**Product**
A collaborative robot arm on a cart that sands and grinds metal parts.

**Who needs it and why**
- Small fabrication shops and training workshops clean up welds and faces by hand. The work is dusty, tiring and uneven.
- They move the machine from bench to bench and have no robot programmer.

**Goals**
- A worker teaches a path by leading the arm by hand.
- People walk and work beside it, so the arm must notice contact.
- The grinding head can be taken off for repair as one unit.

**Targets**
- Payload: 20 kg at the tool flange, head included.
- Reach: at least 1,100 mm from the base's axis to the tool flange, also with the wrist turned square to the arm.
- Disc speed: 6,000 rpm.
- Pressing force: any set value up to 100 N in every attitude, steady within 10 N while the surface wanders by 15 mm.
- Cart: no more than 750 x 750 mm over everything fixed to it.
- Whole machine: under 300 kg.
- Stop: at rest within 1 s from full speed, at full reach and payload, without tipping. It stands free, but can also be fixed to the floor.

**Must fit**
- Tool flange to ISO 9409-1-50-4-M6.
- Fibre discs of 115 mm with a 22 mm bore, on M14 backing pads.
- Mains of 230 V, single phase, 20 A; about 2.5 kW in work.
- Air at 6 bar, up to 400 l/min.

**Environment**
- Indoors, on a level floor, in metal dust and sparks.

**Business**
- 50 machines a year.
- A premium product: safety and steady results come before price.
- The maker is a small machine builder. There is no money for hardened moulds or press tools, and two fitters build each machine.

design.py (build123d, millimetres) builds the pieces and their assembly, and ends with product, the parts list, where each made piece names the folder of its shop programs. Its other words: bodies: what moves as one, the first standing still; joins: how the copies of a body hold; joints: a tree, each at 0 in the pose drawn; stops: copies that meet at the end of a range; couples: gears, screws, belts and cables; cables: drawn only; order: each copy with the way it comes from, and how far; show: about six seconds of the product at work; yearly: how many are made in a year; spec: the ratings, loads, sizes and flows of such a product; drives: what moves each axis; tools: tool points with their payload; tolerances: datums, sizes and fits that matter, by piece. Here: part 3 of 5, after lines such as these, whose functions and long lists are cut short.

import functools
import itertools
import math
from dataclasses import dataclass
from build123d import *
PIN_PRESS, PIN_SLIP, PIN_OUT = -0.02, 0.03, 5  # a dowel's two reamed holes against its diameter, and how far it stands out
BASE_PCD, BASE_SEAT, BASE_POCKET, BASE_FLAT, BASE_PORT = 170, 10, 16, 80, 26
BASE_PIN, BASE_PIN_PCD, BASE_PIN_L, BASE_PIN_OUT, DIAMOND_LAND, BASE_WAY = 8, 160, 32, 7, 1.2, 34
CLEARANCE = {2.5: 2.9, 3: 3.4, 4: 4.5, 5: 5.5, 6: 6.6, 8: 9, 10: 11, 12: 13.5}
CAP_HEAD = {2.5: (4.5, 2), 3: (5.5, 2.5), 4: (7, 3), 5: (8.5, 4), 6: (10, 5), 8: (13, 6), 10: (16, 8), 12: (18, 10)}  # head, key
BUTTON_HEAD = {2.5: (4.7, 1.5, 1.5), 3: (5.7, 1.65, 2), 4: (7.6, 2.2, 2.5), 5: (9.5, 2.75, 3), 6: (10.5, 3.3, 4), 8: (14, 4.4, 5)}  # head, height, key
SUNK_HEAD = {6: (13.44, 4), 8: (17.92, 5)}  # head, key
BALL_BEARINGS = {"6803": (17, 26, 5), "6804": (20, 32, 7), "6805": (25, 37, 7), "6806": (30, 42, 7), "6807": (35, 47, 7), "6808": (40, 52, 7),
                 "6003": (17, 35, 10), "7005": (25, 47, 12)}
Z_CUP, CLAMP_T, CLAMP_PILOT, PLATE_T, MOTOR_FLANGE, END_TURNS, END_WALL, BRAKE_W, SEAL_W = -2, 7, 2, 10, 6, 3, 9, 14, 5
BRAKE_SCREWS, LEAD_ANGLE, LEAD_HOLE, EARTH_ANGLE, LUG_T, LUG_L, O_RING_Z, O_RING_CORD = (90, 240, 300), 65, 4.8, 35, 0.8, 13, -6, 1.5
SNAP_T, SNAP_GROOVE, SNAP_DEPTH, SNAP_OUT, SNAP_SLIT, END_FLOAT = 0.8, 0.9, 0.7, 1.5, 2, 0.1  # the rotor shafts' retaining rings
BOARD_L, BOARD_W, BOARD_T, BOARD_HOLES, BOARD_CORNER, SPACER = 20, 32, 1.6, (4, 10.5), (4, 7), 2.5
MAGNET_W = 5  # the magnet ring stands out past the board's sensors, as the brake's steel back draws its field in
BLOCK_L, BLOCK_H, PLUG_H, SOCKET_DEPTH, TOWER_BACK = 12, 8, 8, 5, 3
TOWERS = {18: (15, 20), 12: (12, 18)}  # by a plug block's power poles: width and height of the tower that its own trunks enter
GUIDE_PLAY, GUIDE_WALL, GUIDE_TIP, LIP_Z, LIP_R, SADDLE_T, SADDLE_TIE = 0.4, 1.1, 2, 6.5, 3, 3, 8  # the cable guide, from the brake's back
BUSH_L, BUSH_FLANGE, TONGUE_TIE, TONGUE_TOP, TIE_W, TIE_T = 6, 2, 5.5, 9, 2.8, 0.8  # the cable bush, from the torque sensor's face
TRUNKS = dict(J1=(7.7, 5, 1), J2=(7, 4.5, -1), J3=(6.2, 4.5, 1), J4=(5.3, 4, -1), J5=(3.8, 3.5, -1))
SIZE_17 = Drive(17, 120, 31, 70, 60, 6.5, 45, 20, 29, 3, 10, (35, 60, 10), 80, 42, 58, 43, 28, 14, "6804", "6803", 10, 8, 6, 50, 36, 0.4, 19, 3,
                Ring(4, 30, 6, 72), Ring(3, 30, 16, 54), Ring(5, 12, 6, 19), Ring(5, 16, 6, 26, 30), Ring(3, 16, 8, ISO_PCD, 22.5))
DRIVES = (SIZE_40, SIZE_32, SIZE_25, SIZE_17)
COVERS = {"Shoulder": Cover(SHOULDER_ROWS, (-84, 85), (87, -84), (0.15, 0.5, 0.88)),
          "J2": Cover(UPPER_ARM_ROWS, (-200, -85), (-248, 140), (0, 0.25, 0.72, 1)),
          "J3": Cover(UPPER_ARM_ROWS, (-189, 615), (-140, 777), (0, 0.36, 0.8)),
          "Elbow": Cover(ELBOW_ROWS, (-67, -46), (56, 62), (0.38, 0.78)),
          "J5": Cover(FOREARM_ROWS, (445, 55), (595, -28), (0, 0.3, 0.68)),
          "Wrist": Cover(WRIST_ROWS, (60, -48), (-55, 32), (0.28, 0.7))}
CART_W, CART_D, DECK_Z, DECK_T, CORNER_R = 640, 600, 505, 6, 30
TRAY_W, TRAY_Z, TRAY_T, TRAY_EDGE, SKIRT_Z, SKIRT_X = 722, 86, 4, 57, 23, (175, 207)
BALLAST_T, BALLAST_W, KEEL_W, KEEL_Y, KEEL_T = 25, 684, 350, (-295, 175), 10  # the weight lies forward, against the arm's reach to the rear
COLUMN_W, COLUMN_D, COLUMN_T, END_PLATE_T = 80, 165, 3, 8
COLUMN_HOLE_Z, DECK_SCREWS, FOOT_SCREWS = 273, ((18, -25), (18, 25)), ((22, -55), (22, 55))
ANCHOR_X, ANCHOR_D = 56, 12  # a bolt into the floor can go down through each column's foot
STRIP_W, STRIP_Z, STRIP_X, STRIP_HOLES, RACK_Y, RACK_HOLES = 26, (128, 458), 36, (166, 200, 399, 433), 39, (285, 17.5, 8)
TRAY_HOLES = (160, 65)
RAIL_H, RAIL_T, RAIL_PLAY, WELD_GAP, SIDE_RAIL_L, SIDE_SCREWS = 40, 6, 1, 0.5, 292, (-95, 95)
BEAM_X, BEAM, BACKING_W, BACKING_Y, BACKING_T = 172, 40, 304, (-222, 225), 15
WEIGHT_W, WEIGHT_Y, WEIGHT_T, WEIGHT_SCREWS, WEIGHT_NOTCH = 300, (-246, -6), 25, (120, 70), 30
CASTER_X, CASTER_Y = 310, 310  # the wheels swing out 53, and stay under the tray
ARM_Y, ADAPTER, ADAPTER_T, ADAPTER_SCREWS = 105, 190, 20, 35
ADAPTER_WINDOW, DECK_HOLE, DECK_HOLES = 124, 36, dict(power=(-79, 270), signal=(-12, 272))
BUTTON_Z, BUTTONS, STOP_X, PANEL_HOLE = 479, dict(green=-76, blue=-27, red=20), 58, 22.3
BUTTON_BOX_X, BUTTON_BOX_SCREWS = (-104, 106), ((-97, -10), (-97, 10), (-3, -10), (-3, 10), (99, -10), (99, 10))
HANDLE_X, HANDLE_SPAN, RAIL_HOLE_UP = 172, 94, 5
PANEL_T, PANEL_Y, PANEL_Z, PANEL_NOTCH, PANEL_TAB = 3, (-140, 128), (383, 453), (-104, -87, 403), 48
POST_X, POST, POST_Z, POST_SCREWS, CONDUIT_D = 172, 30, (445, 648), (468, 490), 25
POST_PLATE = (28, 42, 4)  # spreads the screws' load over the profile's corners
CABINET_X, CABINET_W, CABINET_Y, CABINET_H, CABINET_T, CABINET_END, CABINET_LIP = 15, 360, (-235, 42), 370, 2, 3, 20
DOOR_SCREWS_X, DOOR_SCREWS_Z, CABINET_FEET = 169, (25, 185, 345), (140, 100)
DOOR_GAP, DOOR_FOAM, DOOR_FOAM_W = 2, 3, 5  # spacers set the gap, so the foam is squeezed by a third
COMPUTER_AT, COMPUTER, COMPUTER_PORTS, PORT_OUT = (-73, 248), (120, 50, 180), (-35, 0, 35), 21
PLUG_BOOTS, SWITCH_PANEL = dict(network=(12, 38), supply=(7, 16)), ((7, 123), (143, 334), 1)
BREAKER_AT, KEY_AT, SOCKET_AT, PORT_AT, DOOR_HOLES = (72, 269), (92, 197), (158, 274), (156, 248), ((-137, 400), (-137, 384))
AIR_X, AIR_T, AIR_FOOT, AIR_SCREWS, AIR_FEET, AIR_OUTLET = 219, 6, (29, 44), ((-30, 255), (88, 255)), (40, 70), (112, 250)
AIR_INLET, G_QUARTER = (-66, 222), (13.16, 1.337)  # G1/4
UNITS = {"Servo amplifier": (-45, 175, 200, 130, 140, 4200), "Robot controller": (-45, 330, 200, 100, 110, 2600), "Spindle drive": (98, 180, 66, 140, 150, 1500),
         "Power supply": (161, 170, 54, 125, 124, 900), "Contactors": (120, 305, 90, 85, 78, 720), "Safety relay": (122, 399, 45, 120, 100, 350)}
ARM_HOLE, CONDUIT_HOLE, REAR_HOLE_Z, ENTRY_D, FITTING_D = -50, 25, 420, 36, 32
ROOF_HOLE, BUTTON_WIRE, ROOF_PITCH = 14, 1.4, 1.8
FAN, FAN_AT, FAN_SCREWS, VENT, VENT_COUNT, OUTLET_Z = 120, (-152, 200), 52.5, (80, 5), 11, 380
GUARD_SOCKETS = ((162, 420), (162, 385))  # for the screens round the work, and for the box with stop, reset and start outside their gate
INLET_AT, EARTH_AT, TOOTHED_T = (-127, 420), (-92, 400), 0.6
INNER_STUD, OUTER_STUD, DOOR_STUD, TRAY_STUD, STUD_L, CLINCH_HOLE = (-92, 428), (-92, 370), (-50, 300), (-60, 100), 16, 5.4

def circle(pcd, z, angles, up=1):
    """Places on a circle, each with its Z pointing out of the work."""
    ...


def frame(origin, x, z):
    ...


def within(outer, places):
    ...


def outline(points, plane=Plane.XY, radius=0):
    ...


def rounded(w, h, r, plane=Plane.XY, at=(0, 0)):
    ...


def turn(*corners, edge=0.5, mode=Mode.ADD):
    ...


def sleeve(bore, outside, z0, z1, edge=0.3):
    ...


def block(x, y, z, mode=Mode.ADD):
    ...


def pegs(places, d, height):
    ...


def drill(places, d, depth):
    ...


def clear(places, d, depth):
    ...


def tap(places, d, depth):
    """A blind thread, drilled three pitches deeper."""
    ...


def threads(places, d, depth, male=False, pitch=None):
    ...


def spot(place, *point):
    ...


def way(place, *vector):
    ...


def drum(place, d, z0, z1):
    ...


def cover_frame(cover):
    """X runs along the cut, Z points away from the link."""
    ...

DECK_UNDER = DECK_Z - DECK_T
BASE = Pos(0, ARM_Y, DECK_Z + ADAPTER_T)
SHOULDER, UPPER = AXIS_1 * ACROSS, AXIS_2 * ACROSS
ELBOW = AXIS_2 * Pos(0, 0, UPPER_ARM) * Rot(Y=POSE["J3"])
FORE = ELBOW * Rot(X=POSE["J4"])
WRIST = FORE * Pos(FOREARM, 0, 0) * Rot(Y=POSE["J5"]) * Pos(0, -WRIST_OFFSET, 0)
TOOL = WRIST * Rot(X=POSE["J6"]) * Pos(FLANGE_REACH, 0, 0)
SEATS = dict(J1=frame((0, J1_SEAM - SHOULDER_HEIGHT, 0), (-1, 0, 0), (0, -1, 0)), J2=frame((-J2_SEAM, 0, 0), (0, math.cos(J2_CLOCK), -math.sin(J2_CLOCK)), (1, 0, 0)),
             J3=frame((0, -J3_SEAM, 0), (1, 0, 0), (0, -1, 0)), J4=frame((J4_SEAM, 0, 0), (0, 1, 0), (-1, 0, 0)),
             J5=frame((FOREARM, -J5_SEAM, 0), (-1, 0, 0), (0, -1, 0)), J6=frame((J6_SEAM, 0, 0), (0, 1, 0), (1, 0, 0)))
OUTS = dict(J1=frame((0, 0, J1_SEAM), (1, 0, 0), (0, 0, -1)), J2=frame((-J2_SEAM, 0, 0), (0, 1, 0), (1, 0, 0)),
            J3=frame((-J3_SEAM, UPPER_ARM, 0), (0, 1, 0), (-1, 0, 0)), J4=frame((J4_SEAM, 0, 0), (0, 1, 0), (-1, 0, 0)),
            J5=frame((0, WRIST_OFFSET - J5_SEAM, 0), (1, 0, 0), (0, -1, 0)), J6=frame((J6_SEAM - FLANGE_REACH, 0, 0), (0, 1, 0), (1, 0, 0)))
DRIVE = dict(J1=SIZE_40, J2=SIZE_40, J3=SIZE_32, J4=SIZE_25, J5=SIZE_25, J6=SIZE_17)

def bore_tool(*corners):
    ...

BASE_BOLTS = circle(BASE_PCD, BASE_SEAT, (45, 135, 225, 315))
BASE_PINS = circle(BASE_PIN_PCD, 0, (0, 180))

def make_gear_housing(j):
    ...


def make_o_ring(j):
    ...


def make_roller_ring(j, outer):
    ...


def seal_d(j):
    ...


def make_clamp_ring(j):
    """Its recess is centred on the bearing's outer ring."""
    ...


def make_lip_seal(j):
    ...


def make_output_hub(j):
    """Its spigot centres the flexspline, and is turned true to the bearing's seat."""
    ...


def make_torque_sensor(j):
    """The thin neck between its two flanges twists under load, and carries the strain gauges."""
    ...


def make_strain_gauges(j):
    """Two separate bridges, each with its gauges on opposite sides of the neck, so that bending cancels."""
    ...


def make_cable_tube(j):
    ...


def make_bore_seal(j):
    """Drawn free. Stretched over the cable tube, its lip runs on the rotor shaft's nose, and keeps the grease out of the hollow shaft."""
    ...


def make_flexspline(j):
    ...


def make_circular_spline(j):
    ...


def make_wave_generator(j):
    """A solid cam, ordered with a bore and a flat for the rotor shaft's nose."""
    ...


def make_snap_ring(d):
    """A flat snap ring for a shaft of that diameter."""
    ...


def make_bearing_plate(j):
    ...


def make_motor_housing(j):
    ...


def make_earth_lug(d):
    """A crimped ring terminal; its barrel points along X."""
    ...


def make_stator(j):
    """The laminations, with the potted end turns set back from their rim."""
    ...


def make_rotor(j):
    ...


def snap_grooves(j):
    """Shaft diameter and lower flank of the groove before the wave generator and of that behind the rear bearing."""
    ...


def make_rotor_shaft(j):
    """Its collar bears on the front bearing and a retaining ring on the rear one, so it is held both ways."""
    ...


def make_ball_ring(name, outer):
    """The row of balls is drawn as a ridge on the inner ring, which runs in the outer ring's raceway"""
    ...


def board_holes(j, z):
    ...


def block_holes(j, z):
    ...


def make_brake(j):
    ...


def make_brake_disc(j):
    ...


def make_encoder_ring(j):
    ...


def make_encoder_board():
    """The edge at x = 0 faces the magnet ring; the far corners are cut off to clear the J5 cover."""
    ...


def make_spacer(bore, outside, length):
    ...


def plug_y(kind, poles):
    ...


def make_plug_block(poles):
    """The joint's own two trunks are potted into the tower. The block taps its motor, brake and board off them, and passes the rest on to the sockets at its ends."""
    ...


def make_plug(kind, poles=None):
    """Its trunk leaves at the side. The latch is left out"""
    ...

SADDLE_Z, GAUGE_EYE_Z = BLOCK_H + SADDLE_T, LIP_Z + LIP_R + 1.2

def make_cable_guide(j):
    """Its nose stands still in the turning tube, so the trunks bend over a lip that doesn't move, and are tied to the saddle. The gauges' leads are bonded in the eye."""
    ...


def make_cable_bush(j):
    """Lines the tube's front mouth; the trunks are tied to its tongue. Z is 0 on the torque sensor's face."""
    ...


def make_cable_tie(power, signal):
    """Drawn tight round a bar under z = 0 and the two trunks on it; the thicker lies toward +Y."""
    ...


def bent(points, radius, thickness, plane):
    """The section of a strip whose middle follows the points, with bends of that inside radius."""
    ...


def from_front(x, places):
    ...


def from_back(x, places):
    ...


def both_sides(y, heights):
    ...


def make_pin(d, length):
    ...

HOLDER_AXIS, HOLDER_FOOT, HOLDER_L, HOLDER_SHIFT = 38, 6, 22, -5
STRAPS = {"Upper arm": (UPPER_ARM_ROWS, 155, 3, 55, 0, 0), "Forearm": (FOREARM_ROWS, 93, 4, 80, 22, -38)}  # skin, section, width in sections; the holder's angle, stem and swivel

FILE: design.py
def make_strap_holder(name):
    stem = STRAPS[name][4]
    with BuildPart() as part:
        extrude(rounded(30 if stem else 16, 40 if stem else 20, 4), 5)
        extrude(rounded(16, 18, 4), stem + 8)
        with Locations(Pos(0, 0, stem + CONDUIT_D / 2 + 5) * Rot(0, 90, 0)):
            Cylinder(CONDUIT_D / 2 + (9 if stem else 4), HOLDER_L if stem else 16)
            Cylinder(CONDUIT_D / 2 + 1.5, HOLDER_L, mode=Mode.SUBTRACT)
    return part.part


def make_holder_latch():
    with BuildPart() as part:
        extrude(rounded(11, 9, 2), 16)
    return part.part


def make_buckle():
    with BuildPart() as part:
        extrude(rounded(24, 14, 4), 3)
        extrude(rounded(17, 7, 1.5), 3, mode=Mode.SUBTRACT)
    return part.part


# ================================================================ cart
def from_above(z, places):
    return [Pos(x, y, z) for x, y in places]


def from_below(z, places):
    return [Pos(x, y, z) * Rot(180, 0, 0) for x, y in places]


def on_front(y, places):
    return [frame((x, y, z), (1, 0, 0), (0, -1, 0)) for x, z in places]


def on_rear(y, places):
    return [frame((x, y, z), (1, 0, 0), (0, 1, 0)) for x, z in places]


def corners(x, y, at=(0, 0)):
    return [(at[0] + sx * x, at[1] + sy * y) for sx in (-1, 1) for sy in (-1, 1)]


# A column stands with the tips of its flanges on x = 0 and its web toward +X.
COLUMNS = [Pos(sx * (CART_W / 2 - COLUMN_W), sy * (CART_D - COLUMN_D) / 2, TRAY_Z) * Rot(Z=0 if sx > 0 else 180) for sx in (-1, 1) for sy in (-1, 1)]
COLUMN_H = DECK_UNDER - TRAY_Z
DECK_FIXINGS = [spot(c, x, y, 0)[:2] for c in COLUMNS for x, y in DECK_SCREWS]

FOOT_FIXINGS = [spot(c, x, y, 0)[:2] for c in COLUMNS for x, y in FOOT_SCREWS]
ANCHORS = [spot(c, ANCHOR_X, 0, 0)[:2] for c in COLUMNS]
CASTERS = corners(CASTER_X, CASTER_Y)
CABINET_FIXINGS = corners(*CABINET_FEET, (CABINET_X, sum(CABINET_Y) / 2))
AIR_FIXINGS = [(AIR_X + AIR_FOOT[0], y) for y in AIR_FEET]
ADAPTER_FIXINGS = corners(ADAPTER_SCREWS + 40, ADAPTER_SCREWS, (0, ARM_Y))
PLATE_PINS, DECK_PINS = ([spot(at * p, 0, 0, 0)[:2] for p in BASE_PINS] for at in (Location(), BASE))
BALLAST_TOP = TRAY_Z - TRAY_T
RAIL_Z = DECK_UNDER - RAIL_H
BUTTON_LEAD_HOLE = (82, -205)
WEIGHT_FIXINGS = corners(*WEIGHT_SCREWS, (0, sum(WEIGHT_Y) / 2))
RAIL_HALF = CART_W / 2 - COLUMN_W - RAIL_PLAY


def make_ballast_plate():
    with BuildPart() as part:
        extrude(rounded(BALLAST_W, BALLAST_W, 12), -BALLAST_T)
        drill(from_above(0, CASTERS), 12, BALLAST_T)
        drill(from_above(0, FOOT_FIXINGS), 8, BALLAST_T)
        drill(from_above(0, CABINET_FIXINGS + AIR_FIXINGS), 6, BALLAST_T)
        clear(from_above(0, ANCHORS), ANCHOR_D, BALLAST_T)
    return part.part


def make_keel_plate():
    with BuildPart() as part:
        extrude(rounded(KEEL_W, KEEL_Y[1] - KEEL_Y[0], 12, at=(0, sum(KEEL_Y) / 2)), -KEEL_T)
    return part.part


def make_tray():
    """Its top lies on z = 0."""
    t, x, y = TRAY_T, TRAY_W / 2 - TRAY_T, TRAY_W / 2 - TRAY_T
    edge, skirt, (near, far) = TRAY_EDGE - TRAY_Z, SKIRT_Z - TRAY_Z, SKIRT_X
    with BuildPart() as part:
        extrude(bent([(-x - 1.5 * t, edge), (-x - 1.5 * t, -t / 2), (x + 1.5 * t, -t / 2), (x + 1.5 * t, edge)], t, t, Plane.XZ), y, both=True)
        extrude(bent([(-y - 1.5 * t, skirt), (-y - 1.5 * t, -t / 2), (y + 1.5 * t, -t / 2), (y + 1.5 * t, edge)], t, t, Plane.YZ), x, both=True)
        with BuildSketch(Plane.XZ.offset(y)) as front:
            Polygon((-x - 9, edge), (-far, edge), (-near, skirt), (near, skirt), (far, edge), (x + 9, edge), (x + 9, skirt - 9), (-x - 9, skirt - 9), align=None)
            fillet(front.vertices().filter_by(lambda v: abs(v.X) < x), 12)
        extrude(amount=3 * t, mode=Mode.SUBTRACT)
        clear(from_above(0, FOOT_FIXINGS), 8, t)
        clear(from_above(0, CABINET_FIXINGS + AIR_FIXINGS), 6, t)
        clear(from_above(0, ANCHORS), ANCHOR_D, t)
        drill(from_above(0, [TRAY_STUD]), 5, t)
        side_holes = both_sides(TRAY_HOLES[0], [TRAY_HOLES[1] - TRAY_Z])
        drill(from_front(x + 2 * t, side_holes) + from_back(-x - 2 * t, side_holes), 4.2, t)
    return part.part


def make_column():
    t, x, y, z = COLUMN_T, COLUMN_W - COLUMN_T / 2, (COLUMN_D - COLUMN_T) / 2, COLUMN_HOLE_Z - TRAY_Z
    with BuildPart() as part:
        extrude(bent([(0, -y), (x, -y), (x, y), (0, y)], CORNER_R - t, t, Plane.XY), COLUMN_H, dir=(0, 0, 1))
        drill(from_front(COLUMN_W, [(0, z + k * 17.5) for k in (-1, 0, 1)]), 9, t)
        drill(from_front(COLUMN_W, both_sides(32, [z])), 5, t)
    return part.part


def column_plate():
    """It is pushed against the column's web, and has room between the flanges."""
    x, y = COLUMN_W - COLUMN_T, COLUMN_D / 2 - COLUMN_T - WELD_GAP
    with BuildSketch() as plan:
        Polygon((4, -y), (x, -y), (x, y), (4, y), align=None)
        fillet(plan.vertices().group_by(Axis.X)[-1], CORNER_R - COLUMN_T + 1)
    return plan.sketch


def make_column_cap():
    with BuildPart() as part:
        extrude(column_plate(), END_PLATE_T)
        drill(from_above(END_PLATE_T, DECK_SCREWS), 8, END_PLATE_T)
        drill(from_above(END_PLATE_T, FOOT_SCREWS), 16, END_PLATE_T)  # the foot's screws go in through these
    return part.part


def make_column_foot():
    with BuildPart() as part:
        extrude(column_plate(), END_PLATE_T)
        clear(from_above(END_PLATE_T, FOOT_SCREWS), 8, END_PLATE_T)
        clear([Pos(ANCHOR_X, 0, END_PLATE_T)], ANCHOR_D, END_PLATE_T)
    return part.part


def holed_strip(heights, d):
    """Y runs up from the strip's lower end."""
    low, high = STRIP_Z
    with BuildPart() as part:
        extrude(rounded(STRIP_W, high - low, 2, at=(0, (high - low) / 2)), COLUMN_T)
        drill([Pos(0, z - low, COLUMN_T) for z in heights], d, COLUMN_T)
    return part.part


def make_column_strip():
    return holed_strip(STRIP_HOLES, 4.5)


def make_column_rack():
    first, pitch, count = RACK_HOLES
    return holed_strip([first + k * pitch for k in range(count)], 6.5)


def make_door_catch():
    with BuildPart() as part:
        extrude(rounded(16, 52, 3), 14)
    return part.part


def make_deck():
    with BuildPart() as part:
        extrude(rounded(CART_W, CART_D, CORNER_R), DECK_T)
        with Locations(*from_above(DECK_T, DECK_FIXINGS)):
            CounterSinkHole(CLEARANCE[8] / 2, SUNK_HEAD[8][0] / 2, counter_sink_angle=90)
        clear(from_above(DECK_T, ADAPTER_FIXINGS), 12, DECK_T)
        drill(from_above(DECK_T, DECK_PINS), BASE_PIN + PIN_SLIP, DECK_T)
        drill(from_above(DECK_T, DECK_HOLES.values()), DECK_HOLE, DECK_T)
    return part.part


HANDLE_HOLES = [(side * HANDLE_X + end * HANDLE_SPAN / 2, BUTTON_Z) for side in (-1, 1) for end in (-1, 1)]
BOX_FIXINGS = [(x, BUTTON_Z + z) for x, z in BUTTON_BOX_SCREWS]


def rail_bar(half):
    """A rail stands upright with its outer face on y = 0."""
    block((-half, half), (0, RAIL_T), (RAIL_Z, DECK_UNDER))


def make_button_rail():
    with BuildPart() as part:
        rail_bar(RAIL_HALF)
        drill(on_front(0, [(x, BUTTON_Z) for x in (*BUTTONS.values(), STOP_X)]), PANEL_HOLE, RAIL_T)  # IEC 60947-5-1 panel holes
        clear(on_front(0, HANDLE_HOLES), 6, RAIL_T)
        clear(on_front(0, BOX_FIXINGS), 4, RAIL_T)
        drill(on_front(0, [(BUTTON_BOX_X[0] - 6, BUTTON_Z)]), 8, RAIL_T)
        drill(on_front(0, [(side * HANDLE_X, RAIL_Z + RAIL_HOLE_UP) for side in (-1, 1)]), 3.4, RAIL_T)
    return part.part


def make_rear_rail():
    with BuildPart() as part:
        rail_bar(RAIL_HALF)
        drill(on_front(0, [(-POST_X, z) for z in POST_SCREWS]), 6, RAIL_T)
    return part.part


def make_side_rail():
    with BuildPart() as part:
        rail_bar(SIDE_RAIL_L / 2)
        drill(on_front(0, [(x, RAIL_Z + 8) for x in SIDE_SCREWS]), 5, RAIL_T)
    return part.part


def make_side_panel():
    (front, rear), (low, high), (notch_a, notch_b, notch_z) = PANEL_Y, PANEL_Z, PANEL_NOTCH
    with BuildPart() as part:
        with BuildSketch() as face:
            Polygon((front, high), (front, notch_z), (notch_a, notch_z), (notch_b, low), (rear, low), (rear, high), align=None)
            for y in SIDE_SCREWS:
                with Locations((y, high + 5)):
                    Rectangle(PANEL_TAB, 36)
            fillet(face.vertices(), 4)
        extrude(amount=PANEL_T)
        clear(from_above(PANEL_T, [(y, RAIL_Z + 8) for y in SIDE_SCREWS]), 5, PANEL_T)
    return part.part


BEAM_L = CART_D - 2 * RAIL_T


def make_deck_beam():
    with BuildPart() as part:
        extrude(rounded(BEAM, BEAM, 1), BEAM_L / 2, both=True)
    return part.part


def make_backing_plate():
    with BuildPart() as part:
        extrude(rounded(BACKING_W, BACKING_Y[1] - BACKING_Y[0], 6, at=(0, sum(BACKING_Y) / 2)), BACKING_T)
        clear(from_above(BACKING_T, ADAPTER_FIXINGS), 12, BACKING_T)
        drill(from_above(BACKING_T, WEIGHT_FIXINGS), 8, BACKING_T)
    return part.part


def make_counterweight():
    """Hangs under the backing plate, with a notch for the buttons' leads"""
    front, end = WEIGHT_Y[0], BUTTON_LEAD_HOLE[1] + WEIGHT_NOTCH / 2
    with BuildPart() as part:
        extrude(rounded(WEIGHT_W, WEIGHT_Y[1] - front, 12, at=(0, sum(WEIGHT_Y) / 2)), WEIGHT_T)
        extrude(rounded(WEIGHT_NOTCH, 2 * (end - front), 12, at=(BUTTON_LEAD_HOLE[0], front)), WEIGHT_T, mode=Mode.SUBTRACT)
        with Locations(*from_below(0, WEIGHT_FIXINGS)):
            CounterSinkHole(CLEARANCE[8] / 2, SUNK_HEAD[8][0] / 2, counter_sink_angle=90)
    return part.part


def make_adapter_plate():
    with BuildPart() as part:
        extrude(rounded(ADAPTER, ADAPTER, 6), -ADAPTER_T)
        drill([Pos()], ADAPTER_WINDOW, ADAPTER_T)
        drill(BASE_PINS, BASE_PIN + PIN_PRESS, ADAPTER_T)
        drill(within(Pos(0, 0, -BASE_SEAT), BASE_BOLTS), 8, ADAPTER_T)
        drill(from_above(0, [(x, y - ARM_Y) for x, y in ADAPTER_FIXINGS]), 12, ADAPTER_T)
    return part.part


def make_caster():
    """Levelling caster, hung from z = 0."""
    with BuildPart() as part:
        turn((0, 16), (12, 16, 1), (12, 0), (58, 0), (58, -6), (46, -6), (46, -10), (54, -13), (58, -36), (56, -46, 3), (0, -46))
        block((-40, -10), (-19, 19), (-32, -15), Mode.SUBTRACT)
        block((13, 40), (-13, 13), (-50, -13), Mode.SUBTRACT)
    return part.part


def make_caster_foot():
    with BuildPart() as part:
        with Locations((-9, 0)):
            add(drum(Location(), 42, -TRAY_EDGE, -46))
    return part.part


def make_caster_dial():
    with BuildPart() as part:
        with BuildSketch(Plane.XY.offset(-28)):
            with Locations((-8, 0)):
                RegularPolygon(19, 18)
            with Locations((10, 0)):
                Rectangle(40, 60, mode=Mode.SUBTRACT)
        extrude(amount=9)
    return part.part


def make_caster_wheel():
    with BuildPart() as part:
        turn((0, -13), (38, -13), (38, 13), (0, 13), edge=2)
    return part.part


def make_handle():
    half = HANDLE_SPAN / 2
    with BuildPart() as part:
        with BuildSketch(Plane.XZ) as side:
            Polygon((-half - 9, 0), (-half + 9, 0), (-half + 13, 22), (half - 13, 22), (half - 9, 0), (half + 9, 0), (half + 2, 32), (-half - 2, 32), align=None)
            fillet(side.vertices().filter_by(lambda v: v.Y > 1), 7)
        extrude(amount=9, both=True)
        fillet(part.edges().filter_by(lambda e: abs(abs(e.center().Y) - 9) < 0.01 and e.center().Z > 0.1), 2.5)
        drill(from_below(0, [(-half, 0), (half, 0)]), 6, 12)
    return part.part


def make_button_body():
    with BuildPart() as part:
        turn((0, -32), (21, -32), (21, -16), (22, -16), (22, 0), (26, 0), (26, 3, 1.2), (17, 3), (17, 1), (0, 1))
    return part.part


def make_button_cap():
    with BuildPart() as part:
        turn((0, 1), (16.8, 1), (16.8, 5, 1.2), (0, 5), edge=0)
    return part.part


def make_stop_button():
    with BuildPart() as part:
        turn((0, -32), (21, -32), (21, -16), (22, -16), (22, 0), (26, 0), (26, 5), (18, 6), (18, 11), (30, 13), (30, 20), (22, 24), (0, 25))
    return part.part


def make_button_nut():
    with BuildPart() as part:
        sleeve(22, 27, 0, 5, 0.5)
    return part.part


BUTTON_BOX_DEPTH, BUTTON_BOX_H = 44, 34


def make_button_box():
    """Lies behind the rail and under the deck, which close it: with its screws out it drops straight off the switches. Z runs to the rear and Y down"""
    (left, right), top, low, wall = BUTTON_BOX_X, BUTTON_Z - DECK_UNDER + 0.5, BUTTON_BOX_H / 2, 2.5
    holes = [Pos(x, -z) * Rot(180, 0, 0) for x, z in BUTTON_BOX_SCREWS]
    with BuildPart() as part:
        extrude(rounded(right - left, low - top, 1, at=((left + right) / 2, (top + low) / 2)), BUTTON_BOX_DEPTH)
        extrude(rounded(right - left - 2 * wall, 2 * (low - wall - top), 2, at=((left + right) / 2, top)), BUTTON_BOX_DEPTH - wall, mode=Mode.SUBTRACT)
        pegs([Pos(x, -z) for x, z in BUTTON_BOX_SCREWS], 10, BUTTON_BOX_DEPTH - 1)
        drill(holes, 5, 8)
        extrude(rounded(20, 2 * (5 - top), 4, Plane.XY.offset(BUTTON_BOX_DEPTH), (BUTTON_LEAD_HOLE[0] - 4, top)), -wall, mode=Mode.SUBTRACT)
    return part.part


def make_insert():
    with BuildPart() as part:
        sleeve(4, 5, -6, 0, 0)
    return part.part


def post_outline():
    half = POST / 2
    side = [(half - 1.5, -half), (half, -half + 1.5), (half, -4), (half - 2.2, -4), (half - 2.2, -8), (half - 4.5, -8), (half - 8.5, -4), (half - 8.5, 4), (half - 4.5, 8), (half - 2.2, 8), (half - 2.2, 4), (half, 4)]
    return [(round(x * c - y * s, 3), round(x * s + y * c, 3)) for c, s in ((1, 0), (0, 1), (-1, 0), (0, -1)) for x, y in side]


POST_HOLDER_Z, POST_TILT = 600, 35
POST_TOP = Pos(0, 0, POST_Z[1]) * Rot(0, POST_TILT, 0)


def make_post():
    with BuildPart() as part:
        extrude(outline(post_outline(), Plane.XY.offset(POST_Z[0])), POST_Z[1] - POST_Z[0] + POST, dir=(0, 0, 1))  # 30 x 30, slot 8
        split(bisect_by=Plane(POST_TOP), keep=Keep.BOTTOM)
        clear(on_rear(POST / 2, [(0, z) for z in POST_SCREWS]), 6, POST)
        drill(from_front(POST / 2, [(0, POST_HOLDER_Z)]), 5, POST)
        tap([POST_TOP * Pos(2.5, 0, 0)], 5, 8)
    return part.part


def make_post_plate():
    with BuildPart() as part:
        extrude(rounded(*POST_PLATE[:2], 3), POST_PLATE[2])
        clear(from_above(POST_PLATE[2], [(0, z - sum(POST_SCREWS) / 2) for z in POST_SCREWS]), 6, POST_PLATE[2])
    return part.part


# The cabinet is drawn in the cart's frame.
CABINET_LEFT, CABINET_RIGHT = CABINET_X - CABINET_W / 2, CABINET_X + CABINET_W / 2
CABINET_Z = (TRAY_Z + CABINET_END, TRAY_Z + CABINET_H - CABINET_END)
BACK_WALL, DOOR_BACK = CABINET_Y[1] - CABINET_T, CABINET_Y[0] - DOOR_GAP
DOOR_FACE = DOOR_BACK - CABINET_T
DOOR_FIXINGS = [(CABINET_X + side * DOOR_SCREWS_X, TRAY_Z + z) for side in (-1, 1) for z in DOOR_SCREWS_Z]
COMPUTER_FIXINGS = corners(COMPUTER[0] / 2 + 8, 78, COMPUTER_AT)
COMPUTER_PLUGS = from_above(COMPUTER_AT[1] + COMPUTER[2] / 2, [(COMPUTER_AT[0] + x, DOOR_FACE - PORT_OUT) for x in COMPUTER_PORTS])
FAN_FIXINGS = corners(FAN_SCREWS, FAN_SCREWS, FAN_AT)
BREAKER_FIXINGS = corners(24, 24, BREAKER_AT)


def unit_fixings(name):
    x, z, w, d, h, _ = UNITS[name]
    return [(x - side * (w / 2 - 12) * (w > 50), z + side * (h / 2 - 12)) for side in (-1, 1)]


def make_cabinet_shell():
    t = CABINET_T
    left, right, front, back = CABINET_LEFT + t / 2, CABINET_RIGHT - t / 2, CABINET_Y[0] + t / 2, CABINET_Y[1] - t / 2
    with BuildPart() as part:
        path = [(CABINET_LEFT + CABINET_LIP, front), (left, front), (left, back), (right, back), (right, front), (CABINET_RIGHT - CABINET_LIP, front)]
        extrude(bent(path, t, t, Plane.XY.offset(CABINET_Z[0])), CABINET_Z[1] - CABINET_Z[0], dir=(0, 0, 1))
        drill(on_front(CABINET_Y[0], DOOR_FIXINGS), CLINCH_HOLE, t)
        clear(on_rear(CABINET_Y[1], [p for name in UNITS for p in unit_fixings(name)]), 4, t)
        drill(on_rear(CABINET_Y[1], [(ARM_HOLE, REAR_HOLE_Z)]), ENTRY_D, t)
        drill(on_rear(CABINET_Y[1], [(CONDUIT_HOLE, REAR_HOLE_Z)]), FITTING_D + 0.5, t)
        drill(on_rear(CABINET_Y[1], [INNER_STUD, OUTER_STUD]), 5, t)
        drill(on_rear(CABINET_Y[1], [INLET_AT]), PANEL_HOLE, t)
        drill(on_rear(CABINET_Y[1], GUARD_SOCKETS), 12.3, t)
        clear(on_rear(CABINET_Y[1], [EARTH_AT]), 5, t)
        clear(from_back(CABINET_LEFT, FAN_FIXINGS), 4, t)
        rows = [(2 * k + 1 - VENT_COUNT) * VENT[1] for k in range(VENT_COUNT)]
        for at in from_back(CABINET_LEFT, [(FAN_AT[0], FAN_AT[1] + z) for z in rows]) + from_front(CABINET_RIGHT, [(FAN_AT[0], OUTLET_Z + z) for z in rows]):
            extrude(rounded(*VENT, 2.4, Plane(at)), -t, mode=Mode.SUBTRACT)
    return part.part


def cabinet_end():
    extrude(rounded(CABINET_W, CABINET_Y[1] - CABINET_Y[0], 2 * CABINET_T, at=(CABINET_X, sum(CABINET_Y) / 2)), CABINET_END)


def make_cabinet_floor():
    with BuildPart() as part:
        cabinet_end()
        clear(from_above(CABINET_END, CABINET_FIXINGS), 6, CABINET_END)
    return part.part


def make_cabinet_roof():
    with BuildPart() as part:
        cabinet_end()
        drill(from_above(CABINET_END, [BUTTON_LEAD_HOLE]), ROOF_HOLE, CABINET_END)
    return part.part


def make_cabinet_door():
    with BuildPart() as part:
        extrude(rounded(CABINET_W, CABINET_H, 3, Plane.XZ.offset(-DOOR_BACK), (CABINET_X, TRAY_Z + CABINET_H / 2 + 0.5)), CABINET_T)
        clear(on_front(DOOR_FACE, DOOR_FIXINGS + BREAKER_FIXINGS), 4, CABINET_T)
        drill(on_front(DOOR_FACE, COMPUTER_FIXINGS), CLINCH_HOLE, CABINET_T)
        drill(on_front(DOOR_FACE, [DOOR_STUD]), 5, CABINET_T)
        drill(on_front(DOOR_FACE, [BREAKER_AT, KEY_AT, SOCKET_AT]), PANEL_HOLE, CABINET_T)
        drill(on_front(DOOR_FACE, [PORT_AT]), 12.3, CABINET_T)
        drill(on_front(DOOR_FACE, DOOR_HOLES), 10, CABINET_T)
    return part.part


def make_switch_panel():
    """Lies on the door under the main switch's handle and the key switch."""
    (left, right), (low, high), t = SWITCH_PANEL
    with BuildPart() as part:
        extrude(rounded(right - left, high - low, 2, Plane.XZ.offset(-DOOR_FACE), ((left + right) / 2, (low + high) / 2)), t)
        clear(on_front(DOOR_FACE - t, BREAKER_FIXINGS), 4, t)
        drill(on_front(DOOR_FACE - t, [BREAKER_AT, KEY_AT]), PANEL_HOLE, t)
    return part.part


def make_door_gasket():
    """Drawn at its free thickness; it bears on the shell's lips and on the edges of floor and roof."""
    w, h, back, middle = CABINET_W - 2 * CABINET_LIP, CABINET_H - 0.5 - 2 * DOOR_FOAM_W, Plane.XZ.offset(-DOOR_BACK), (CABINET_X, TRAY_Z + CABINET_H / 2 + 0.25)
    with BuildPart() as part:
        extrude(rounded(w + 2 * DOOR_FOAM_W, h + 2 * DOOR_FOAM_W, 3, back, middle), -DOOR_FOAM)
        extrude(rounded(w, h, 1, back, middle), -DOOR_FOAM, mode=Mode.SUBTRACT)
    return part.part


def inner_lip(hole):
    """The lip that is pushed through the sheet."""
    return hole + min(4, hole / 8)


def make_grommet(hole, bore, sheet):
    with BuildPart() as part:
        turn((bore, 1.5), (hole + 4, 1.5), (hole + 4, 0), (hole, 0), (hole, -sheet), (inner_lip(hole), -sheet), (inner_lip(hole), -sheet - 1.5), (bore, -sheet - 1.5))
    return part.part


def make_cable_entry(hole, sheet, high, ways):
    """A slit rubber plug that grips each lead in a hole of its own."""
    with BuildPart() as part:
        turn((0, high), (hole + 4, high), (hole + 4, 0), (hole + 1, 0), (hole + 1, -sheet), (inner_lip(hole), -sheet), (inner_lip(hole), -sheet - 1.5), (0, -sheet - 1.5))
        for right, up, d in ways.values():
            drill([Pos(right, -up, high)], d, 10)
    return part.part


def make_conduit_fitting():
    with BuildPart() as part:
        turn((CONDUIT_D + 0.2, -12), (FITTING_D, -12), (FITTING_D, 0), (40, 0), (40, 5), (36, 5), (36, 22), (CONDUIT_D + 0.2, 22))
    return part.part


def make_fitting_nut():
    with BuildPart() as part:
        sleeve(FITTING_D, 41, 0, 5, 0.5)
    return part.part


def make_clinch_nut():
    with BuildPart() as part:
        turn((4, -0.9), (CLINCH_HOLE, -0.9), (CLINCH_HOLE, 0), (7.9, 0), (7.9, 2), (4, 2), edge=0)
    return part.part


def make_earth_stud():
    with BuildPart() as part:
        turn((0, 0), (5, 0), (5, STUD_L, 0.6), (0, STUD_L), edge=0)
    return part.part


def make_unit(name):
    """A case with its back on the wall, cooling slots on top and a raised panel in front."""
    x, z, w, d, h, _ = UNITS[name]
    with BuildPart() as part:
        block((x - w / 2, x + w / 2), (BACK_WALL - d + 10, BACK_WALL), (z - h / 2, z + h / 2))
        block((x - w / 2 + 5, x + w / 2 - 5), (BACK_WALL - d, BACK_WALL - d + 10), (z - h / 2 + 8, z + h / 2 - 8))
        for k in range(int(w // 14)):
            block((x - w / 2 + 6 + 14 * k, x - w / 2 + 12 + 14 * k), (BACK_WALL - d + 30, BACK_WALL - 20), (z + h / 2 - 6, z + h / 2), Mode.SUBTRACT)
        drill(on_rear(BACK_WALL, unit_fixings(name)), 4, 10)
    return part.part


FAN_HOLES = from_below(0, corners(FAN_SCREWS, FAN_SCREWS))


def make_fan():
    with BuildPart() as part:
        extrude(rounded(FAN, FAN, 4), 25)
        drill([Pos(0, 0, 25)], FAN - 4, 25)
        pegs([Pos(0, 0, 0)], 44, 25)
        with Locations((0, 0, 1.5)):
            Box(FAN - 2, 5, 3)
            Box(5, FAN - 2, 3)
        drill(FAN_HOLES, 4, 25)
    return part.part


def make_fan_filter():
    """The mat in its frame is drawn solid"""
    with BuildPart() as part:
        extrude(rounded(FAN, FAN, 4), 3)
        drill(FAN_HOLES, 9, 3)
    return part.part


def make_breaker():
    with BuildPart() as part:
        extrude(rounded(60, 60, 3), -55)
        pegs([Pos(0, 0, 0)], 12, CABINET_T + SWITCH_PANEL[2])
        drill(from_above(0, corners(24, 24)), 4, 12)
    return part.part


def make_breaker_handle():
    with BuildPart() as part:
        extrude(rounded(64, 64, 6), 4)
        pegs([Pos(0, 0, 4)], 48, 8)
        extrude(rounded(46, 11, 4, Plane.XY.offset(12)), 12)
        clear(from_above(4, corners(24, 24)), 4, 4)
    return part.part


def make_key_switch():
    with BuildPart() as part:
        turn((0, -16), (22, -16), (22, 0), (25, 0), (25, 2), (17, 4), (17, 6), (0, 6))
        block((-0.8, 0.8), (-5, 5), (3, 6), Mode.SUBTRACT)
    return part.part


def make_pendant_socket():
    with BuildPart() as part:
        turn((0, -16), (22, -16), (22, 0), (22, 16), (17, 16), (17, 5), (0, 5))
        extrude(rounded(27, 27, 3), 3)
    return part.part


def make_service_port():
    with BuildPart() as part:
        turn((0, -10), (12, -10), (12, 0), (15, 0), (15, 8, 2), (0, 8))
    return part.part


def make_port_nut():
    with BuildPart() as part:
        sleeve(12, 17, 0, 3)
    return part.part


def make_earth_nut():
    with BuildPart() as part:
        with BuildSketch():
            RegularPolygon(4, 6, major_radius=False)
            Circle(2.5, mode=Mode.SUBTRACT)
        extrude(amount=4.7)
    return part.part


def make_computer():
    """Its back lies on z = 0."""
    w, d, h = COMPUTER
    with BuildPart() as part:
        block((-w / 2, w / 2), (-h / 2, h / 2), (0, d))
        extrude(rounded(w + 30, h - 6, 3), 2)
        with BuildSketch(Plane.XZ):
            with BuildLine():
                crests = [(-w / 2 + 3 + k * 3, d - 0.7 * (k % 2)) for k in range(39)]
                for a, b in zip(crests, crests[1:]):
                    Spline(a, b, tangents=((1, 0), (1, 0)))
                Polyline(crests[-1], (crests[-1][0], d + 1), (crests[0][0], d + 1), crests[0])
            make_face()
        extrude(amount=h / 2, both=True, mode=Mode.SUBTRACT)
        drill(from_front(w / 2, [(y, d - 14) for y in range(-62, 64, 25)]), 8, 3)
        for x in COMPUTER_PORTS:
            block((x - 6, x + 6), (h / 2 - 6, h / 2), (PORT_OUT - 4, PORT_OUT + 4), Mode.SUBTRACT)
        for side in (-1, 1):
            block((side * (w / 2 - 1), side * w / 2), (-h / 2, h / 2), (PORT_OUT - 1, PORT_OUT + 1), Mode.SUBTRACT)  # the seam between heat sink and chassis
        with BuildSketch() as keyholes:
            for x, z in COMPUTER_FIXINGS:
                with Locations((x - COMPUTER_AT[0], z - COMPUTER_AT[1] - 9)):
                    SlotCenterToCenter(18, CLEARANCE[4], rotation=90)
                    Circle(4)
            with Locations(*both_sides(w / 2 + 8, (-10, 0, 10))):
                Circle(1.75)
        extrude(keyholes.sketch, 2, mode=Mode.SUBTRACT)
    return part.part


def make_computer_plug(boot, length):
    with BuildPart() as part:
        block((-6, 6), (-4, 4), (-6, 2))
        turn((0, 2), (7.5, 2, 0), (7.5, length / 2), (boot, length / 2 + 1), (boot, length - 3), (6, length), (0, length))
    return part.part


AIR_OUTLINE = ((AIR_FEET[0] - 15, TRAY_Z + 2 * AIR_T), (AIR_FEET[1] + 15, TRAY_Z + 2 * AIR_T), (AIR_FEET[1] + 15, 110), (130, 168), (130, 334), (-70, 334), (-70, 230), (AIR_FEET[0] - 15, 125))


def make_air_bracket():
    t = AIR_T
    with BuildPart() as part:
        with BuildSketch(Plane.YZ.offset(AIR_X)) as face:
            Polygon(*AIR_OUTLINE, align=None)
            fillet(face.vertices().filter_by(lambda v: v.Y > 150), 16)
        extrude(amount=t)
        foot = bent([(AIR_X + t / 2, TRAY_Z + 3 * t), (AIR_X + t / 2, TRAY_Z + t / 2), (AIR_X + AIR_FOOT[1], TRAY_Z + t / 2)], t, t, Plane.XZ.offset(-sum(AIR_FEET) / 2))
        extrude(foot, (AIR_FEET[1] - AIR_FEET[0]) / 2 + 15, both=True)
        clear(from_back(AIR_X, AIR_SCREWS), 5, t)
        drill(from_back(AIR_X, [AIR_OUTLET]), 20, t)
        clear(from_above(TRAY_Z + t, AIR_FIXINGS), 6, t)
    return part.part


AIR_AXIS = AIR_X + AIR_T + 32
AIR_INLET_AT = Pos(AIR_AXIS, *AIR_INLET) * Rot(180, 0, 0)


def make_air_unit():
    """Shut-off valve, filter regulator, pressure switch, dump valve and the valve for the cooling air on one manifold."""
    back, x = AIR_X + AIR_T, AIR_AXIS
    with BuildPart() as part:
        block((back, x + 14), (-76, 126), (232, 268))
        for y0, y1, z0, z1, out in ((-78, -46, 222, 268, 20), (-40, 4, 219, 278, 23), (12, 52, 214, 284, 21), (62, 124, 208, 286, 25)):
            extrude(rounded(2 * out, y1 - y0, 4, Plane.XY.offset(z0), (x, (y0 + y1) / 2)), z1 - z0)
        for y in (78, 93, 108):
            block((x + 23, x + 26), (y - 1, y + 1), (208, 286), Mode.SUBTRACT)
        with Locations((x, -18)):
            add(bore_tool((12, 128), (16, 146), (34, 149), (39, 156), (39, 219)))
            add(bore_tool((34, 278), (34, 287), (27, 289), (26, 316)))
        pegs(from_front(x + 23, [(-18, 250)]), 26, 7)
        pegs(from_below(208, [(x, 85)]), 9, 14)
        drill(from_back(back, AIR_SCREWS), 5, 12)
        drill([Pos(x, -62, 268)], 8, 10)
        drill([AIR_INLET_AT], G_QUARTER[0], 11)
    return part.part


def make_air_plug():
    with BuildPart() as part:
        turn((7.2, -9), (G_QUARTER[0], -9), (G_QUARTER[0], 0), (17, 0), (17, 5), (12, 5), (12, 13), (9.5, 14), (9.5, 16), (12, 17), (12, 20), (10, 20), (10, 25), (7.2, 25), edge=0.3)
    return part.part


def make_air_knob():
    with BuildPart() as part:
        pegs([Pos(AIR_AXIS, -62, 268)], 30, 14)
        pegs([Pos(AIR_AXIS, -62, 258)], 8, 10)
        extrude(rounded(34, 14, 4, Plane.XY.offset(282), (AIR_AXIS, -62)), 17)
    return part.part


# ================================================================ screws
def make_screw(standard, d, length):
    with BuildPart() as part:
        if standard == "ISO4762":
            head, key = CAP_HEAD[d]
            high = d
            turn((0, -length), (d, -length, min(0.12 * d, 0.6)), (d, 0), (head, 0), (head, d, 0.1 * d), (0, d), edge=0)
        elif standard == "ISO10642":
            head, key = SUNK_HEAD[d]
            high = 0
            turn((0, -length), (d, -length, 0.6), (d, (d - head) / 2), (head, 0), (0, 0), edge=0)
        else:
            head, high, key = BUTTON_HEAD[d]
            turn((0, -length), (d, -length, min(0.12 * d, 0.6)), (d, 0), (head, 0), (head, 0.15 * high), (0.9 * head, 0.4 * high), (0.68 * head, 0.78 * high), (0.5 * head, high), (0, high), edge=0)
        with BuildSketch(Plane.XY.offset(high)):
            RegularPolygon(key / 2, 6, major_radius=False)
        extrude(amount=-0.55 * (high or key), mode=Mode.SUBTRACT)
    return part.part


# ================================================================ pieces, where their copies stand, and the order of assembly
PIECES, MAKERS, PLACES, BODIES, JOINS, GROUPS = {}, {}, {}, {"cart": []}, [], []
WHITE, GREEN, BLACK, CART_GREY, HEAD_GREY = "#f4f4f2 paint", "#4cc81e paint", "#121214 paint", "#66655f paint", "#6c6c69 paint"
ALU, STRONG_ALU, CAST_ALU, STEEL, SHAFT_STEEL = "aluminium 6061-T6", "aluminium 7075-T6", "aluminium A356", "mild steel S235", "alloy steel 42CrMo4"
UP, DOWN, FRONT, REAR, RIGHT, LEFT = [0, 0, 1], [0, 0, -1], [0, -1, 0], [0, 1, 0], [1, 0, 0], [-1, 0, 0]


def made(name, material, finish, maker, *sizes, **more):
    PIECES[name] = {"folder": name.lower().replace(" ", "_"), "material": material, "finish": finish, **more}
    MAKERS[name] = functools.partial(maker, *sizes)


def bought(name, sold_as, finish, grams, maker, *sizes, **more):
    PIECES[name] = {"bought": sold_as, "finish": finish, **({"grams": grams} if grams else {}), **more}
    MAKERS[name] = functools.partial(maker, *sizes)


def put(name, body, *places):
    """Adds copies to a body, and gives their names."""
    names = [f"{name}-{len(PLACES.setdefault(name, [])) + k + 1}" for k in range(len(places))]
    PLACES[name] += places
    BODIES.setdefault(body, []).extend(names)
    return names


def copies(name):
    piece = MAKERS[name]()
    return [piece.moved(place) for place in PLACES[name]]


def step(names, direction, travel=40):
    return {"put": names, "from": direction, "travel": travel}


def screws(d, length, body, places, standard="ISO4762"):
    """The step that drives screws in at these places; the thread lock also seals the tapped holes that run through a wall."""
    name = dict(ISO4762="Screw", ISO7380="Button screw", ISO10642="Countersunk screw")[standard] + f" M{d:g}x{length} with thread lock"
    bought(name, f"{standard} M{d:g}x{length}", "blackened steel", None, make_screw, standard, d, length)
    return step(put(name, body, *places), way(places[0], 0, 0, 1), length + 2)


def screw_ring(ring, body, at, z, up=1):
    return screws(ring.d, ring.length, body, within(at, ring.at(z, up)))


def dowels(d, length, body, places, tight_in):
    """The step that presses dowels into a piece; each place is the pin's sunk end."""
    name = f"Dowel {d:g}x{length:g}"
    bought(name, f"ISO2338 {d:g}x{length:g}", "steel", None, make_pin, d, length)
    pins = put(name, body, *places)
    join(pins, tight_in, "press")
    return step(pins, way(places[0], 0, 0, 1), length + 2)


def earth_screw(d, length, body, place):
    """A lead's ring terminal, on a toothed washer that bites the bare metal."""
    out = way(place, 0, 0, 1)
    return [step(put(f"Toothed washer M{d}" if d < 5 else "Toothed washer", body, place), out, 10), step(put(f"Earth lug M{d}", body, place * Pos(0, 0, TOOTHED_T)), out, 10),
            screws(d, length, body, [place * Pos(0, 0, TOOTHED_T + LUG_T)])]


def join(a, b, how):
    JOINS.extend([name, b[0], how] for name in a)


def group(name, first, *steps):
    GROUPS.append({"group": name, "steps": [{"put": first}, *steps]})
    return ["@" + name]


# ---------------------------------------------------------------- joint cartridges
for name, (bore, outside, width) in BALL_BEARINGS.items():
    sold_as = f"sealed {'angular contact ball' if name == '7005' else 'ball'} bearing {name} {bore}x{outside}x{width}"
    for outer in (True, False):
        bought(f"Bearing {name} {'outer' if outer else 'inner'} ring", sold_as, "steel", round((outside ** 2 - bore ** 2) * width * (0.0028 if outer else 0.0015)), make_ball_ring, name, outer, material="bearing steel 100Cr6")
CATALOGUE_GRAMS = {40: (1000, 260, 440, 720, 1050, 420, 400), 32: (520, 140, 230, 350, 520, 200, 300), 25: (230, 70, 120, 270, 260, 80, 210), 17: (70, 28, 62, 130, 95, 35, 130)}

for j in DRIVES:
    n = j.size
    spline, flex, wave, rollers, stator, rotor, brake = CATALOGUE_GRAMS[n]
    gear, bearing = f"strain wave reducer CSG-{n}-{j.ratio}, size {n}, ratio {j.ratio}", "crossed roller bearing RB{0}{2} {0}x{1}x{2}".format(*j.rollers)
    kit = f"frameless servo motor kit {j.stator_d} x {j.stack}, 200 V, with potted end turns, tested at 1500 V"
    holding = f"spring-applied holding brake 24 V {j.brake_torque} N m"
    made(f"Gear housing {n}", ALU, "aluminium", make_gear_housing, j)
    made(f"Clamp ring {n}", STRONG_ALU, "aluminium", make_clamp_ring, j)
    made(f"Output hub {n}", STRONG_ALU, "aluminium", make_output_hub, j)
    made(f"Torque sensor {n}", SHAFT_STEEL, "blackened steel", make_torque_sensor, j)
    made(f"Cable tube {n}", ALU, "aluminium", make_cable_tube, j)
    made(f"Bearing plate {n}", ALU, "aluminium", make_bearing_plate, j)
    made(f"Motor housing {n}", ALU, "aluminium", make_motor_housing, j)
    made(f"Rotor shaft {n}", SHAFT_STEEL, "steel", make_rotor_shaft, j)
    made(f"Cable guide {n}", "PA12", "white plastic", make_cable_guide, j)
    if j is not SIZE_17:
        made(f"Cable bush {n}", "PA12", "white plastic", make_cable_bush, j)
    bought(f"Circular spline {n}", gear, "steel", spline, make_circular_spline, j)
    bought(f"Flexspline {n}", gear, "steel", flex, make_flexspline, j)
    bought(f"Wave generator {n}", gear, "steel", wave, make_wave_generator, j)
    bought(f"Output bearing {n} outer ring", bearing, "steel", round(0.55 * rollers), make_roller_ring, j, True)
    bought(f"Output bearing {n} inner ring", bearing, "steel", round(0.45 * rollers), make_roller_ring, j, False)
    bought(f"Stator {n}", kit, "copper", stator, make_stator, j)
    bought(f"Rotor {n}", kit, "dark grey paint", rotor, make_rotor, j)
    bought(f"Brake {n}", holding, "zinc steel", round(0.85 * brake), make_brake, j, threads=threads(board_holes(j, j.z_back) + block_holes(j, j.z_back), 2.5, 7))
    bought(f"Brake disc {n}", holding, "steel", round(0.15 * brake), make_brake_disc, j)
    bought(f"Encoder ring {n}", f"encoder magnet ring {j.rear_bore + 8} x {MAGNET_W}, sintered N42SH, two poles across its diameter, epoxy coated", "#2a2a2a plastic", round((j.rear_bore + 4) / 2), make_encoder_ring, j)
    bought(f"Strain gauges {n}", "two strain gauge bridges on a flexible carrier", "#c8861e plastic", round(j.neck_d / 140, 1), make_strain_gauges, j)
    bought(f"Lip seal {n}", f"rotary shaft seal {j.neck_d}x{seal_d(j)}x{SEAL_W}", "black rubber", None, make_lip_seal, j, material="rubber NBR")
    bought(f"Bore seal {n}", f"V-ring seal for a shaft of {j.tube_d}", "black rubber", None, make_bore_seal, j, material="rubber NBR")
    bought(f"O-ring {n}", f"O-ring {j.pilot_d - 3} x {O_RING_CORD}", "black rubber", None, make_o_ring, j, material="rubber NBR")
for d in sorted({d for j in DRIVES for d, _ in snap_grooves(j)}):
    bought(f"Retaining ring {d}", f"single-turn retaining ring for a shaft of {d}, {SNAP_T} thick", "blackened steel", None, make_snap_ring, d, material="spring steel", flexible=True)
for d in (3, 4, 5):
    bought(f"Earth lug M{d}", f"crimp ring terminal M{d}", "zinc steel", 0.5, make_earth_lug, d, material="copper")
for d in (3, 4):
    bought(f"Toothed washer M{d}", f"toothed lock washer DIN 6798 A {d + 0.3:g}", "zinc steel", d * d / 100, make_spacer, d + 0.3, 2 * d, TOOTHED_T)
bought("Lead sleeve", "insulating sleeve 4.75 x 4.2", "#e8e4d4 plastic", None, make_spacer, 4.2, LEAD_HOLE - 0.05, END_WALL + BRAKE_W, material="PA6")
made("Encoder board", "FR4", "green", make_encoder_board)
bought("Board spacer", f"spacer sleeve 2.7 x 4.5 x {SPACER}", "brass", None, make_spacer, 2.7, 4.5, SPACER, material="brass C360")
for poles in TOWERS:
    bought(f"Plug block {poles}", f"potted harness block with a keyed {poles}-pole power socket and a keyed signal socket", "#e8e4d4 plastic", poles - 2, make_plug_block, poles, material="PBT-GF30 V0")
    bought(f"Power plug {poles}", f"keyed plug, {poles} poles in three rows, 3 mm pitch, 600 V 8 A", "black plastic", poles / 4, make_plug, "power", poles, material="PBT-GF30 V0")
bought("Signal plug", "keyed plug, 18 poles in two rows, 1 mm pitch, 50 V 1 A", "grey plastic", 2, make_plug, "signal", material="PBT-GF30 V0")
for joint, (power, signal, _) in TRUNKS.items():
    bought(f"Cable tie {joint}", f"cable tie {TIE_W} x 100", "white plastic", 0.2, make_cable_tie, power, signal, material="PA6", flexible=True)

FRAMES = {"cart": BASE, "shoulder": SHOULDER, "upper arm": UPPER, "elbow": ELBOW, "forearm": FORE, "wrist": WRIST, "flange": TOOL}
HOLDS = dict(J1="shoulder", J2="upper arm", J3="elbow", J4="forearm", J5="forearm", J6="wrist")
DRIVEN = dict(J1="cart", J2="shoulder", J3="upper arm", J4="elbow", J5="wrist", J6="flange")
SEAT_AT = {k: FRAMES[HOLDS[k]] * SEATS[k] for k in DRIVE}
OUT_AT = {k: FRAMES[DRIVEN[k]] * OUTS[k] for k in DRIVE}
BACK_AT = {k: SEAT_AT[k] * Pos(0, 0, j.z_back) * Rot(180, 0, 0) for k, j in DRIVE.items()}
BUSH_CLOCK = dict(J1=90, J2=-30, J3=-90, J4=0, J5=180)  # each bush is turned so that the trunks lie untwisted at the joint's zero
BUSH_AT = {k: OUT_AT[k] * Pos(0, 0, DRIVE[k].z_flange + 4) * Rot(Z=clock) for k, clock in BUSH_CLOCK.items()}
UNIT, BLOCKS = {}, {}


def ball_bearing(name, fixed, turning, place):
    return put(f"Bearing {name} outer ring", fixed, place), put(f"Bearing {name} inner ring", turning, place)


def tie(joint, body, place, side, onto):
    """The step that ties a joint's two trunks down; they run along the place's X."""
    names = put(f"Cable tie {joint}", body, place * Rot(Z=0 if side > 0 else 180))
    join(names, onto, "tie")
    return {"put": names, "in_place": "tied"}


def encoder(joint):
    """Board, plug block and cable guide on the brake's back. At J2 and J6 they hang on their leads until the cartridge is in its link."""
    j, at, back, link = DRIVE[joint], SEAT_AT[joint], BACK_AT[joint], HOLDS[joint]
    behind, guide = way(at, 0, 0, -1), put(f"Cable guide {j.size}", link, back)
    BLOCKS[joint] = put(f"Plug block {j.poles}", link, back * Pos(j.block_r, 0, 0))
    block_in = step(BLOCKS[joint], behind)
    if joint == "J6":  # it comes in through the wrist's slanted opening
        block_in = {"put": BLOCKS[joint], "path": [[10 * v for v in behind], [90 * v for v in way(WRIST * cover_frame(COVERS["Wrist"]), 0, 0, 1)]]}
    steps = [step(put("Board spacer", link, *within(at, board_holes(j, j.z_back))), behind), step(put("Encoder board", link, at * Pos(-j.board_r, 0, j.z_back - SPACER) * Rot(0, 180, 0)), behind),
             screws(2.5, 10, link, within(at, board_holes(j, j.z_back - SPACER - BOARD_T))), block_in, step(guide, behind, 20),
             screws(2.5, 16, link, within(at, block_holes(j, j.z_back - SADDLE_Z)))]
    return steps + ([tie(joint, link, back * Pos(j.block_r - SADDLE_TIE, 0, SADDLE_Z), -TRUNKS[joint][2], guide)] if joint in TRUNKS else [])


def plug_in(joint):
    """The next length of the harness is plugged into this joint's block."""
    j, back = DRIVE[joint], BACK_AT[joint]
    plugs = [put(name, HOLDS[joint], back * Pos(j.block_r, plug_y(kind, j.poles), BLOCK_H))[0] for kind, name in (("power", f"Power plug {j.poles}"), ("signal", "Signal plug"))]
    join(plugs, BLOCKS[joint], "press")
    return step(plugs, way(back, 0, 0, 1), 8)


def front_clamp(joint, sensor):
    if joint not in TRUNKS:
        return []
    j, at, output = DRIVE[joint], BUSH_AT[joint], DRIVEN[joint]
    bush = put(f"Cable bush {j.size}", output, at)
    join(bush, sensor, "glue")
    return [step(bush, way(at, 0, 0, 1), 20), tie(joint, output, at * frame((j.tongue_x, 0, TONGUE_TIE), (0, 0, 1), (-1, 0, 0)), TRUNKS[joint][2], bush)]


def cartridge(joint):
    j, at, out_at, link, output, rotor = DRIVE[joint], SEAT_AT[joint], OUT_AT[joint], HOLDS[joint], DRIVEN[joint], joint + " rotor"
    ahead, behind = way(at, 0, 0, 1), way(at, 0, 0, -1)
    p = {kind: put(f"{kind} {j.size}", body, place) for body, place, kinds in (
        (link, at, ("Gear housing", "O-ring", "Clamp ring", "Lip seal", "Circular spline", "Bearing plate", "Motor housing", "Stator", "Brake")),
        (output, out_at, ("Output hub", "Torque sensor", "Strain gauges", "Cable tube", "Bore seal", "Flexspline")),
        (rotor, at, ("Rotor shaft", "Rotor", "Wave generator", "Brake disc", "Encoder ring"))) for kind in kinds}
    rollers = put(f"Output bearing {j.size} outer ring", link, at) + put(f"Output bearing {j.size} inner ring", output, out_at)
    front = ball_bearing(j.front, link, rotor, at * Pos(0, 0, j.z_spline - 1 - BALL_BEARINGS[j.front][2]))
    rear = ball_bearing(j.rear, link, rotor, at * Pos(0, 0, j.z_brake))
    nose_ring, tail_ring = (put(f"Retaining ring {d}", rotor, at * Pos(0, 0, z + SNAP_GROOVE - SNAP_T)) for d, z in snap_grooves(j))
    lining = put("Lead sleeve", link, at * circle(j.brake_pcd, j.z_back, [LEAD_ANGLE])[0])
    for a, b, how in ((rear[0], p["Motor housing"], "press"), (front[1], p["Rotor shaft"], "press"), (lining, p["Brake"], "glue"),
                      (p["Rotor"] + p["Wave generator"] + p["Brake disc"] + p["Encoder ring"], p["Rotor shaft"], "glue"), (p["Stator"], p["Motor housing"], "glue"), (p["Lip seal"], p["Clamp ring"], "press"),
                      (p["Cable tube"], p["Output hub"], "glue"), (p["Bore seal"], p["Cable tube"], "press"), (p["Strain gauges"], p["Torque sensor"], "glue")):
        join(a, b, how)
    # The brake's disc floats on its hub, which is bonded on the shaft's flat; the two are drawn as one piece
    wound = group(joint + " stator", p["Motor housing"], step(p["Stator"], ahead, 50), step(rear[0] + rear[1], behind, 15))
    motor = group(joint + " motor", p["Bearing plate"], step(front[0] + front[1], ahead, 15), step(p["Rotor shaft"], ahead, 95), step(p["Rotor"], behind, 75), step(wound, behind, 80),
                  step(tail_ring, behind, 25), step(p["Wave generator"], ahead, 15), step(nose_ring, ahead, 5))
    sealed = group(joint + " seal", p["Clamp ring"], step(p["Lip seal"], ahead, 10))
    UNIT[joint] = p
    return group(joint + " cartridge", p["Gear housing"], dowels(j.pin_d, 2 * PIN_OUT, link, within(at, j.seat_pin(PIN_OUT, -1)), p["Gear housing"]), step(p["O-ring"], behind, 40),
                 step(rollers, ahead, 20), step(p["Output hub"], behind, 60), dowels(j.pin_d, 2 * PIN_OUT, output, within(out_at, j.hub_pins(j.z_flange - 2 - PIN_OUT)), p["Output hub"]),
                 step(sealed, ahead, 15), screws(3, 16, link, within(at, j.keepers(j.z_flange + CLAMP_T))), step(p["Torque sensor"], ahead, 15), screw_ring(j.hub, output, out_at, j.z_flange + 4),
                 dowels(j.pin_d, 12, output, within(out_at, j.out_pin(j.z_out + PIN_OUT - 12)), p["Torque sensor"]), step(p["Strain gauges"], ahead, 15), step(p["Flexspline"], behind, 45),
                 screw_ring(j.cup, output, out_at, Z_CUP - j.boss_t, -1), step(p["Cable tube"], behind, 75), step(p["Bore seal"], behind, 110), step(p["Circular spline"], behind, 110),
                 step(motor, behind, 120), screw_ring(j.spline, link, at, j.z_plate - MOTOR_FLANGE, -1), *earth_screw(*j.earth, link, at * j.earth_seat()), step(p["Brake"] + p["Brake disc"], behind, 25),
                 screws(3, 20, link, within(at, circle(j.brake_pcd, j.z_back, BRAKE_SCREWS, -1))), step(lining, behind, 25), step(p["Encoder ring"], behind, 10),
                 *(encoder(joint) if joint not in ("J2", "J6") else []), *front_clamp(joint, p["Torque sensor"]), *([plug_in(joint)] if joint == "J4" else []))
